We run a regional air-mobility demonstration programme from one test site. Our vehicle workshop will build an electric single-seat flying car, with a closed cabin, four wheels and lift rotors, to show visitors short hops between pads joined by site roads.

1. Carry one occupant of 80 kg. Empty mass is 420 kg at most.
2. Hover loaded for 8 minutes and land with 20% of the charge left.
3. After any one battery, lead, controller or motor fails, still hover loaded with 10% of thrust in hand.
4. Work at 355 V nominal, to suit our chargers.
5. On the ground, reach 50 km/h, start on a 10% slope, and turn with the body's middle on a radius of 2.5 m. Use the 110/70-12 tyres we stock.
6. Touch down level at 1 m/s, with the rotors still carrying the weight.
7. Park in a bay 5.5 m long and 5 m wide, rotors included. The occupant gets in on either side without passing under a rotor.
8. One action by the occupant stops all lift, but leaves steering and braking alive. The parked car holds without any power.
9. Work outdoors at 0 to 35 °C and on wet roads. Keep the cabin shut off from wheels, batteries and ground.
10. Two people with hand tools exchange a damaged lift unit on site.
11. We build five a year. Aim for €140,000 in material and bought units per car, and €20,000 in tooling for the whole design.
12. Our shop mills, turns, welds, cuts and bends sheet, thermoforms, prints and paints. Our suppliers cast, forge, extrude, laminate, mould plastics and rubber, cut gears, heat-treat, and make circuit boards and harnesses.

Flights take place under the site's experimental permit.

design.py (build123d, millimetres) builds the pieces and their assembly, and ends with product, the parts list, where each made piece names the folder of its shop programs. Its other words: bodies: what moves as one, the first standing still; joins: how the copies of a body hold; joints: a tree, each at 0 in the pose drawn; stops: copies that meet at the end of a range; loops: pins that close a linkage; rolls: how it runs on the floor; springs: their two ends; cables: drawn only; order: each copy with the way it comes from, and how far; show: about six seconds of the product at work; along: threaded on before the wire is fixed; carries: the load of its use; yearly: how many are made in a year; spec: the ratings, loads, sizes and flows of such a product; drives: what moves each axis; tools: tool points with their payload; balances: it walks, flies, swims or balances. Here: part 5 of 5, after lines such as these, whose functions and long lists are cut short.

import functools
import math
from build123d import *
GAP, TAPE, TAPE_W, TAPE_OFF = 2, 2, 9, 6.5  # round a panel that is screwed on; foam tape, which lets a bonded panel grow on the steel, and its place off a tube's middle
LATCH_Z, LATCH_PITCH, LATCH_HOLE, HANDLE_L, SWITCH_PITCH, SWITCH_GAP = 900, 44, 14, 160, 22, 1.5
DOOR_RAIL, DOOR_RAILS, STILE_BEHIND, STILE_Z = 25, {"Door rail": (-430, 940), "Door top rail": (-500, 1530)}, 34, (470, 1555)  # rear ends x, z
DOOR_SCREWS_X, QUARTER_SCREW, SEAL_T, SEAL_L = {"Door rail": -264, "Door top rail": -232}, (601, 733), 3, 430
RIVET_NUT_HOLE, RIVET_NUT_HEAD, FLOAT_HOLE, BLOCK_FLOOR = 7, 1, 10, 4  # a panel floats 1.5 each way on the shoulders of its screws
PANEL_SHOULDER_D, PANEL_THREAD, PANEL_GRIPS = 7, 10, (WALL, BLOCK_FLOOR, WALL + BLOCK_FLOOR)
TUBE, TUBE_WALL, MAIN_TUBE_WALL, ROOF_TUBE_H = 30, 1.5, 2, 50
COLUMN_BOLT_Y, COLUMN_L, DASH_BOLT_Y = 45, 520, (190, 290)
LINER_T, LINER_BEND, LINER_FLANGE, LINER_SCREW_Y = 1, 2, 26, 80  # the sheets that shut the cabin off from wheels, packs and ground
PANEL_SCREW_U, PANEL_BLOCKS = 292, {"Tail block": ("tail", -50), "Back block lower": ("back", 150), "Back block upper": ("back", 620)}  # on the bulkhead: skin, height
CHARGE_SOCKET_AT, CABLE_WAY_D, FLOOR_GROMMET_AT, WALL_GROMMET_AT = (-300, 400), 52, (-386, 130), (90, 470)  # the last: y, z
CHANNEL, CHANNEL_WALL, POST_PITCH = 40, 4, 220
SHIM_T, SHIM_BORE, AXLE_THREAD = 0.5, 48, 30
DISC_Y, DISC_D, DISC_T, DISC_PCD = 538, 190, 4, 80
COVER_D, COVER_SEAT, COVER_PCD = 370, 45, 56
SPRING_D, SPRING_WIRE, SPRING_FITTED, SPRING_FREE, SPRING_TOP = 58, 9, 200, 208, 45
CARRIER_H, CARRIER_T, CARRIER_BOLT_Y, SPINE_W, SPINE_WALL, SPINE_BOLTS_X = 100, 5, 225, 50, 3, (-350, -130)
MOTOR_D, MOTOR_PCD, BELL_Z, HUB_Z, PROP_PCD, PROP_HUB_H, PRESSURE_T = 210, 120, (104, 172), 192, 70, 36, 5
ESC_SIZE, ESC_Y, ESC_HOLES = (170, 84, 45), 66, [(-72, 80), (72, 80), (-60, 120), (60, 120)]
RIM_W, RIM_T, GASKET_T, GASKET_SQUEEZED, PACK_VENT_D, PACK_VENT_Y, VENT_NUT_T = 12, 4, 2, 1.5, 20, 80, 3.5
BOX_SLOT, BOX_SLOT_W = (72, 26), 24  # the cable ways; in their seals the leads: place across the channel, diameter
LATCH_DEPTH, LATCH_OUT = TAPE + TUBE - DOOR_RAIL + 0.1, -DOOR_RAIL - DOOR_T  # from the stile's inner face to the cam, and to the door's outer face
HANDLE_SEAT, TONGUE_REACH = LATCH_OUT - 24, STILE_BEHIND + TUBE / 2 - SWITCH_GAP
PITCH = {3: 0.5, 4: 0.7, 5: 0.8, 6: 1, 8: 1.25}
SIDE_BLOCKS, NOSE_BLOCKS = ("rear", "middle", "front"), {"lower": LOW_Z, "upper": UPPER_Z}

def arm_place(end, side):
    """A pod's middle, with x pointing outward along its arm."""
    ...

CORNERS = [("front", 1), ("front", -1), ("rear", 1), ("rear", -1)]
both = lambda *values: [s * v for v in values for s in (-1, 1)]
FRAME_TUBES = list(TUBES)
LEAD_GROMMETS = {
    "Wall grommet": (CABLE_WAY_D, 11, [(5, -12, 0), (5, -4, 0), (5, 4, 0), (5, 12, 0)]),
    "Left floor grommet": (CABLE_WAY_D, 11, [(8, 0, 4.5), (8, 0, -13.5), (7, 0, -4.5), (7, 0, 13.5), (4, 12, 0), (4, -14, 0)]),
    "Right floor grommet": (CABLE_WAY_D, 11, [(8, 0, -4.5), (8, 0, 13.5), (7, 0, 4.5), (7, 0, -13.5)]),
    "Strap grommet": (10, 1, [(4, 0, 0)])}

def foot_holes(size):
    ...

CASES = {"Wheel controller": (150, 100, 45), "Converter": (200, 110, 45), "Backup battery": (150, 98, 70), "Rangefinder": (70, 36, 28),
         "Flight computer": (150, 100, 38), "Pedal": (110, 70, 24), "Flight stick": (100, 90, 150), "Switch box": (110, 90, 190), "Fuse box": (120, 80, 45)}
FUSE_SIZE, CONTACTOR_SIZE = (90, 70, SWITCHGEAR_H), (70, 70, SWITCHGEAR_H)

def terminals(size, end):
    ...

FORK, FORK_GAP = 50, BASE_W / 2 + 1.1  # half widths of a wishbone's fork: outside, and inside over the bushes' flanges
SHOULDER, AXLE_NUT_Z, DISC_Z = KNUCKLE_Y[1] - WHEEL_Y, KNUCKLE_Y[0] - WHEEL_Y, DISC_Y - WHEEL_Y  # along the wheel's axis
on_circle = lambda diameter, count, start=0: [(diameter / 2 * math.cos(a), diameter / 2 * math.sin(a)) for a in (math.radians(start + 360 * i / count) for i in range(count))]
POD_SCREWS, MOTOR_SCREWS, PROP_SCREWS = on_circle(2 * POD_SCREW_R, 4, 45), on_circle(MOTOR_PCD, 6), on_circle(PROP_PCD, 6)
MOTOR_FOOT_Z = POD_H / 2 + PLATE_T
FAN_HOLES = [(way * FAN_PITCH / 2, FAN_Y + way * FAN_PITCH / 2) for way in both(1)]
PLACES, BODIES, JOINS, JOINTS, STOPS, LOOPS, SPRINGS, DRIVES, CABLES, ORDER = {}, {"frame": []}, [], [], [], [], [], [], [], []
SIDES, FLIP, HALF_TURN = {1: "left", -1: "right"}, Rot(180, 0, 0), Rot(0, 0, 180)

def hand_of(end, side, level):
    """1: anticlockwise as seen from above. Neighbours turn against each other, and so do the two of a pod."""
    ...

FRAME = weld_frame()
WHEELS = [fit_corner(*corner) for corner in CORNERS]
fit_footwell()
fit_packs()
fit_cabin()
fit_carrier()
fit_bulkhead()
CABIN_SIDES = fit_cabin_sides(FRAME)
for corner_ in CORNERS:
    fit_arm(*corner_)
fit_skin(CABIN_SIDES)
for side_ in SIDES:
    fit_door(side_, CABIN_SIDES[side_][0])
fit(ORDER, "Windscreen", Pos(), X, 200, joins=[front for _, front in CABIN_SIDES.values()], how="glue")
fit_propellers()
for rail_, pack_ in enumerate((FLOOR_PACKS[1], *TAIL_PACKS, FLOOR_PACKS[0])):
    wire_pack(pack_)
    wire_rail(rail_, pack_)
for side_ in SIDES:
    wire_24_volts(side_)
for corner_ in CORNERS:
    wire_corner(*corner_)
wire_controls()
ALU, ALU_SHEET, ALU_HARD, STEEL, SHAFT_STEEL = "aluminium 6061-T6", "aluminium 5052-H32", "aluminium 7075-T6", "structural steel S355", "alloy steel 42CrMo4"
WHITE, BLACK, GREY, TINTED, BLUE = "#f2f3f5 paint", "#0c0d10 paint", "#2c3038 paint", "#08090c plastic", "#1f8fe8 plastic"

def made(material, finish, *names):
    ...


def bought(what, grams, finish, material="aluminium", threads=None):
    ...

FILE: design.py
def tapped_holes(size, places, z, depth):
    return [{"male": False, "d": size, "pitch": PITCH[size], "from": [*p, z], "to": [*p, z + depth]} for p in places]


def cased(name, what, grams):
    return {name: bought(what, grams, GREY, threads=tapped_holes(5, [(x, 0) for x in foot_holes(CASES[name])], 0, 12))}


def switchgear(what, grams, size, end):
    return bought(what, grams, "black plastic", "PA6-GF30", tapped_holes(5, [(x, 0) for x in foot_holes(size)], 0, 12) + tapped_holes(6, terminals(size, end), size[2], -12))


def on_dash(what, grams, pitch):
    return bought(what, grams, "black plastic", threads=tapped_holes(8, [(0, y) for y in both(pitch / 2)], 0, 18))


STANDARDS = {"Cap screw": "ISO4762", "Button screw": "ISO7380", "Tapping screw": "TAPPING", "Nut": "ISO10511", "Washer": "ISO7089", "Dowel": "ISO2338"}
LIFT_MOTOR = "outer-rotor lift motor 355 V, 13 kW, 25 kW peak, 2550 rpm, with coated windings, two sealed bearings and Hall sensors"
HUB_MOTOR = "12 inch hub motor 355 V 3 kW with sealed bearings, Hall sensors and tubeless tyre 110/70-12"
ACTUATOR = "steering actuator 24 V 200 W, 100 N m rated and 150 N m peak, with strain wave reducer 100:1, holding brake, absolute encoder and driver"
COIL_OVER = f"coil-over damper with end stops, spring 70 N/mm, FREE {SPRING_FREE}"
BEARING, HINGE, LATCH = "tapered roller bearing 32006 X", "stainless friction hinge 10 N m with a stop at 70 degrees", "quarter-turn door lock with detents, steel tongue, inside lever and square spindle"
ROLL, TURN, SPIN = 700, 25, 900

product = {
    "name": "Single-seat flying car",
    "yearly": 5,
    "pieces": {
        **made(STEEL, BLACK, *FRAME_TUBES, "Wishbone post", "Strut bracket", "Crush sleeve", "Post sleeve", "Roof sleeve", "Threaded sleeve", "Cable bracket"),
        **made(ALU_SHEET, "aluminium", "Pack tray", "Pack end", "Pack rim", "Pack cover"),
        **made("foam", "black foam", "Pack gasket", "Ledge seal"),
        **made(ALU_SHEET, BLACK, "Belly pan", "Bulkhead", "Bulkhead ledge", "Lower bulkhead", "Firewall", "Toe board", "Heel board", "Footwell wall", "Dash shelf", "Side liner"),
        **made(ALU, "aluminium", "Pack spacer", "Bumper spacer", "Steering base", "Socket half", "Pod clamp", "Spine", "Spine sleeve", "Lower carrier plate", "Upper carrier plate", "Motor plate"),
        **made(ALU, BLACK, "Wishbone", "Pressure plate", "Door stile", *DOOR_RAILS, "Cabin floor", "Foot plate"),
        **made(ALU_HARD, "aluminium", "Knuckle"),
        **made(ALU_HARD, BLACK, "Front arm", "Rear arm"),
        **made(SHAFT_STEEL, "steel", "Kingpin"),
        **made(STEEL, "zinc steel", "Kingpin washer"),
        **made("stainless steel 420", "stainless steel", "Brake disc"),
        **made("copper", "tin", "Copper link"),
        **made("FR4", "green", "Stop board"),
        **made("ABS", WHITE, *(f"{part} panel {word}" for part in ("Side", "Pillar") for word in SIDES.values()), "Back panel", "Roof cap", "Tail panel", "Nose panel", "Pod shell"),
        **made("ABS", BLACK, "Door frame left", "Door frame right"),
        **made("ABS", GREY, "Sill cover", "Bumper"),
        **made("PC", TINTED, "Roof panel", "Windscreen", "Door", "Quarter panel", "Rear pane", "Front pane"),
        **made("PC", "clear", "Distribution lid"),
        **made("PA12", WHITE, "Wheel cover"),
        **made("PA12", BLACK, "Arm collar"),
        **made("PA12", GREY, "Sill wedge left", "Sill wedge right"),
        **made("PA12", "white plastic", "Sleeve ring", "Distribution case", *(f"Side block {where} {word}" for where in SIDE_BLOCKS for word in SIDES.values()), *(f"Nose block {word}" for word in NOSE_BLOCKS),
               *(f"{block} {word}" for block in (*PANEL_BLOCKS, "Wing block", "Tail rib", "Nose rib", "Rear wing rib", "Front wing rib") for word in SIDES.values())),
        **{name: {"bought": f"{standard} {name.split()[-1]}"} for name in PLACES for kind, standard in STANDARDS.items() if name.startswith(kind)},
        **{f"Shoulder screw 10x{length}": bought(f"shoulder screw ISO 7379 10 x {length}, M8", 16 + length * 0.62, "blackened steel", "steel", [{"male": True, "d": 8, "pitch": 1.25, "from": [0, 0, -length], "to": [0, 0, -length - 13]}]) for length in (CHANNEL, 2 * FORK)},
        "Axle nut": {"bought": "ISO10511 M20x1.5"},
        **{f"Tube plug {width}": bought(f"ribbed plug for box tube {width} x {width} x 1.5", 5, "black plastic", "HDPE") for width in (TUBE, DOOR_RAIL)},
        "Cable grommet": bought("three-way cable grommet with strain relief, for a 52 mm hole", 20, "black rubber", "rubber EPDM"),
        "Carrier grommet": bought(f"push-in grommet for a {CABLE_WAY_D} mm hole in {CARRIER_T} mm sheet", 6, "black rubber", "rubber EPDM"),
        **{name: bought(f"{len(leads)}-way cable grommet for a {hole} mm hole in {LINER_T} mm sheet", grams, "black rubber", "rubber EPDM") for name, (hole, grams, leads) in LEAD_GROMMETS.items()},
        "Clinch nut": bought("self-locking clinch nut M8, class 12, with a flange of 20", 9, "zinc steel", "steel", tapped_holes(8, [(0, 0)], -3, 9)),
        "Rivet nut M5": bought("knurled rivet nut M5 with a large head, for a 7 mm hole", 3, "zinc steel", "steel", tapped_holes(5, [(0, 0)], -12, 12 + RIVET_NUT_HEAD)),
        **{f"Panel screw M5x{grip + PANEL_THREAD}": bought(f"fairing screw M5 with a head of 15 and a shoulder {PANEL_SHOULDER_D} x {grip}", 5, BLACK, "stainless steel",
                                                           [{"male": True, "d": 5, "pitch": PITCH[5], "from": [0, 0, -grip], "to": [0, 0, -grip - PANEL_THREAD]}]) for grip in PANEL_GRIPS},
        **{f"Bonding tape {length}": bought(f"acrylic foam bonding tape {TAPE_W} x {TAPE}, {length} long", length * 0.014, "black foam", "foam") for length in (120, 600, 900)},
        "Door seal": bought(f"self-adhesive EPDM foam seal {TAPE_W} x {SEAL_T}", 2, "black foam", "foam"),
        **{f"{name} seal": bought(f"cable seal for a slot {BOX_SLOT[0]} x {BOX_SLOT[1]}, {ways} ways", 16, "black rubber", "rubber EPDM") for name, ways in (("Pack", 2), ("Branch", 4), ("Converter", 5))},
        "Bearing shim": bought("shim ring 48 x 55 x 0.5", 3, "steel", "steel"),
        "Pad eye": bought("stainless pad eye 50 x 16, 4 mm loop", 16, "stainless steel", "stainless steel"),
        "Standoff": {"bought": "STANDOFF M3x8"},
        "Key 8x7": bought("parallel key DIN 6885 A 8 x 7 x 28", 11, "steel", "steel"),
        "Wishbone bush": bought("steel-backed PTFE flanged bush 10 x 12 x 12", 4, "bronze", "steel"),
        "Flanged bush": bought("steel-backed PTFE flanged bush 10 x 12 x 17", 6, "bronze", "steel"),
        "Bearing cone": bought(BEARING, 110, "steel", "steel"),
        "Bearing cup": bought(BEARING, 60, "steel", "steel"),
        "Shaft seal": bought("radial shaft seal 30 x 42 x 7", 8, "black rubber", "rubber NBR"),
        "Damper": bought(COIL_OVER, 450, BLACK),
        "Damper rod": bought(COIL_OVER, 200, "chrome", "steel"),
        "Spring": bought(COIL_OVER, 770, BLACK, "spring steel"),
        "Steering actuator": bought(ACTUATOR, 2550, GREY),
        "Steering output": bought(ACTUATOR, 350, "steel", "steel"),
        "Hub motor stator": bought(HUB_MOTOR, 4200, "steel", "steel", [{"male": True, "d": 20, "pitch": 1.5, "from": [0, 0, AXLE_NUT_Z + 1], "to": [0, 0, AXLE_NUT_Z - AXLE_THREAD]}]),
        "Hub motor shell": bought(HUB_MOTOR, 3600, BLACK, threads=tapped_holes(6, on_circle(DISC_PCD, 4, 45), DISC_Z + DISC_T, 12) + tapped_holes(5, on_circle(COVER_PCD, 3, 90), COVER_SEAT, -12)),
        "Tyre": bought(HUB_MOTOR, 2700, "black rubber", "rubber"),
        "Brake caliper": bought("spring-applied brake caliper for a 190 mm disc, released and metered by its 24 V 30 W motor", 900, GREY),
        "Lift motor stator": bought(LIFT_MOTOR, 3300, GREY, threads=tapped_holes(8, MOTOR_SCREWS, MOTOR_FOOT_Z, 14)),
        "Lift motor bell": bought(LIFT_MOTOR, 2200, "aluminium", threads=tapped_holes(8, PROP_SCREWS, HUB_Z, -18)),
        "Motor controller": bought("potted motor controller 450 V, 80 A peak, IP66, isolated CAN, with 12 V outputs for fan and lamp", 950, GREY,
                                   threads=tapped_holes(5, ESC_HOLES, 0, -10) + tapped_holes(4, FAN_HOLES, -ESC_SIZE[2], 14)),
        "Controller fan": bought("axial fan 12 V 8 W, 80 x 80 x 25, 130 m3/h, IP68", 110, "black plastic", "PBT-GF30"),
        "Propeller CCW": bought("carbon propeller 73 x 24 inch, anticlockwise", 1200, BLACK, "carbon fibre"),
        "Propeller CW": bought("carbon propeller 73 x 24 inch, clockwise", 1200, BLACK, "carbon fibre"),
        "Pod lamp": bought("flexible blue LED strip 12 V 3 W", 45, BLUE, "PVC"),
        **{f"Nose lamp {word}": bought("flexible blue LED strip 24 V 2 W", 15, BLUE, "PVC") for word in SIDES.values()},
        "Brake lamp": bought("flexible red LED strip 24 V 4 W", 50, "#8a1018 plastic", "PVC"),
        "Aerial": bought("helix satellite aerial with adhesive foot", 25, "black plastic", "ABS"),
        "Cell module": bought("lithium NMC pouch module 48S 178 V 18 Ah with protection board and thermistors", 14500, "#3a62a8 plastic", "lithium cells"),
        "Pack socket": bought("two-pole keyed socket 500 V 200 A with interlock and CAN pins, IP67", 110, "orange plastic", "PA6-GF30"),
        "Service plug": bought("manual service disconnect 500 V with fuse 160 A DC and interlock, IP67", 180, "orange plastic", "PA6-GF30"),
        "Pack vent": bought("battery vent M20 x 1.5 with membrane, burst valve and face seal, IP67", 8, "black plastic", "PA6-GF30", [{"male": True, "d": PACK_VENT_D, "pitch": 1.5, "from": [0, 0, 0], "to": [0, 0, -7]}]),
        "Vent nut": bought("gland nut M20 x 1.5", 6, "nickel", "brass", [{"male": False, "d": PACK_VENT_D, "pitch": 1.5, "from": [0, 0, 0], "to": [0, 0, VENT_NUT_T]}]),
        "Charge socket": bought("eight-pole touch-safe charging socket 500 V 16 A with interlock and CAN pins", 110, "orange plastic", "PA6-GF30"),
        "Arm socket": bought("twin right-angle socket, each way two-pole, keyed, 500 V 100 A with interlock and CAN pins", 140, "orange plastic", "PA6-GF30"),
        "Fuse": switchgear("two-pole fuse block 500 V DC with five fused ways: 80, 80, 20, 20 and 4 A", 320, FUSE_SIZE, -1),
        "Contactor": switchgear("two-pole contactor 500 V DC 200 A with precharge and insulation monitor, coil 24 V 6 W", 380, CONTACTOR_SIZE, 1),
        **cased("Wheel controller", "wheel controller 450 V 20 A, IP67, CAN; logic, brake and steering outputs on a 24 V input of their own", 700),
        **cased("Converter", "isolated converter 250 to 450 V in, 28 V 600 W out, IP67", 1300),
        **cased("Backup battery", "LiFePO4 battery 24 V 5 Ah, 50 A, with protection board, thermistor, a 2 A charging input and two fused outputs", 1200),
        **cased("Rangefinder", "laser rangefinder 24 V 2 W, CAN", 70),
        **cased("Flight computer", "triple flight and drive computer 24 V 15 W with two supply inputs, eight isolated CAN ports, IMUs, barometers, satellite receiver and radio", 450),
        **cased("Pedal", "by-wire pedal with two Hall sensors", 300),
        **cased("Flight stick", "three-axis flight stick with thumb wheel, CAN", 600),
        "Hand wheel": on_dash("by-wire hand wheel with column and angle sensor, CAN", 1800, 2 * COLUMN_BOLT_Y),
        "Display": on_dash("7 inch display 24 V 8 W on its stand", 550, DASH_BOLT_Y[1] - DASH_BOLT_Y[0]),
        **cased("Switch box", "console with guarded four-pole stop button, two-pole key switch, and arm and land switches on CAN", 550),
        **cased("Fuse box", "24 V 40 A fuse box with two diode-coupled inputs, main relay and eight fused outputs", 260),
        "Seat": bought("composite bucket seat on steel feet, with four-point harness and its anchor plates", 4800, "black fabric", "glass fibre"),
        "Hinge foot": bought(HINGE, 50, BLACK, "stainless steel"),
        "Hinge leaf": bought(HINGE, 80, BLACK, "stainless steel"),
        "Latch case": bought(LATCH, 60, BLACK, "zinc", tapped_holes(4, [(x, 0) for x in both(LATCH_PITCH / 2)], 0, LATCH_DEPTH - 0.1)),
        "Latch cam": bought(LATCH, 150, BLACK, "steel", tapped_holes(4, [(0, 0)], HANDLE_SEAT + 3, 12)),
        "Door handle": bought(f"lever handle {HANDLE_L} for an 8 mm square spindle", 90, BLACK),
        "Door switch": bought("inductive proximity switch 24 V, range 5 mm, flat", 15, "black plastic", "PBT-GF30"),
    },
    "bodies": BODIES,
    # Nuts lock themselves; screws in tapped holes go in with threadlocker, and sealant goes under the ledge's flange and between the rear pillars and their panels; neither is listed
    "joins": JOINS,
    "joints": JOINTS,
    "stops": STOPS,
    "loops": LOOPS,
    "springs": SPRINGS,
    "drives": DRIVES,
    "rolls": {"along": [1, 0, 0], "wheels": WHEELS},
    "balances": True,
    "tools": [{"on": "Seat-1", "at": [-200, 0, 620], "payload_kg": 80}],
    "carries": [{"on": ["Seat-1"], "newtons": 800}],
    "spec": {"grams": 420000, "volts": 355,
             "loads": [{"on": f"{end.capitalize()} arm-1", "newtons": 2150, "way": [0, 0, 1], "at": list(arm_place(end, 1).position)} for end in ("front", "rear")]},  # a pod's full thrust
    # 355 V (403 full), four isolated rails, each from one pack of 6.4 kWh: 84 A in hover, 129 A with one rail out, 150 A peak. Two modules in series - service plug
    #   with fuse 160 A - pack socket - 2 x 16 mm2 silicone (d18) - contactor 200 A with insulation monitor - copper links - fuse block. Every thin lead has its own way in that block:
    #   80 A, twice: 2 x 6 mm2 silicone with a CAN pair (d13), by an arm socket to a lift motor controller, and on to its motor by three phase leads of 10 mm2 (d6);
    #   20 A: a wheel controller, 2 x 2.5 mm2 (d8); 20 A: the charging socket, 2 x 2.5 mm2 (d6); 4 A, on the two tail packs' rails: a converter (d6).
    #   With a rail out three rotors of each hand are left, at 910 N each of their 1075.
    # 24 V, two rails of 25 A: each fuse box takes its converter (d8) and the backup battery (d8) through diodes, and its pole of the key (d3) works its main relay.
    #   Each feeds the flight computer (d5), all four stop boards (d4), and two opposite wheel controllers (d7, with their CAN pair).
    #   The converters give 28 V, over the battery's 27.2 when full, and so carry the load. The left box's eighth output charges the battery with 2 A (d4).
    # Each wheel controller: hub motor and Hall sensors (d10); from its 24 V input, brake caliper (d4), steering actuator (d6), and in front a nose lamp (d3).
    #   The stop button leaves the 24 V on: steering and metered braking go on from the battery. Without any current the calipers spring shut.
    # Four stop boards, one a rail, without a processor: 0.25 A to that rail's contactor, with that rail's own CAN bus (d5), through that rail's pole of the stop button (d3).
    #   The computer (d4) opens a rail only by powering the board's trip relay, so that its reset or a lost lead drops none.
    # Flight computer, by CAN (d4, d5): console, flight stick, display and hand wheel, rangefinder and pedals; two aerials by coax, the brake lamp, and the door switches (d3),
    #   without which it doesn't arm the rotors. 12 V, 1 A from each lift motor controller: its fan and one of the pod's lamps (d3).
    # Bonding: tinned straps (d4) join carrier, bulkhead and frame; the bare pack trays are bolted on masked seats, and the orange cables' screens reach the pods.
    # A lead is drawn up to its unit, without its plug or lug and without ties, and a lift motor's Hall wires run with its phase leads
    "cables": CABLES,
    "order": ORDER,
    "show": [
        {"move": {"roll": ROLL}, "seconds": 1.2},
        {"move": {f"{end} {SIDES[side]} steering": TURN if end == "front" else -TURN for end, side in CORNERS}, "seconds": 0.8},
        {"move": {f"{end} {SIDES[side]} steering": 0 for end, side in CORNERS}, "seconds": 0.8},
        {"light": True, "seconds": 0.3},
        {"move": {f"{end} {SIDES[side]} {word} rotor": SPIN * hand_of(end, side, level) for end, side in CORNERS for level, word in enumerate(("upper", "lower"))}, "seconds": 3, "steady": True},
    ],
}
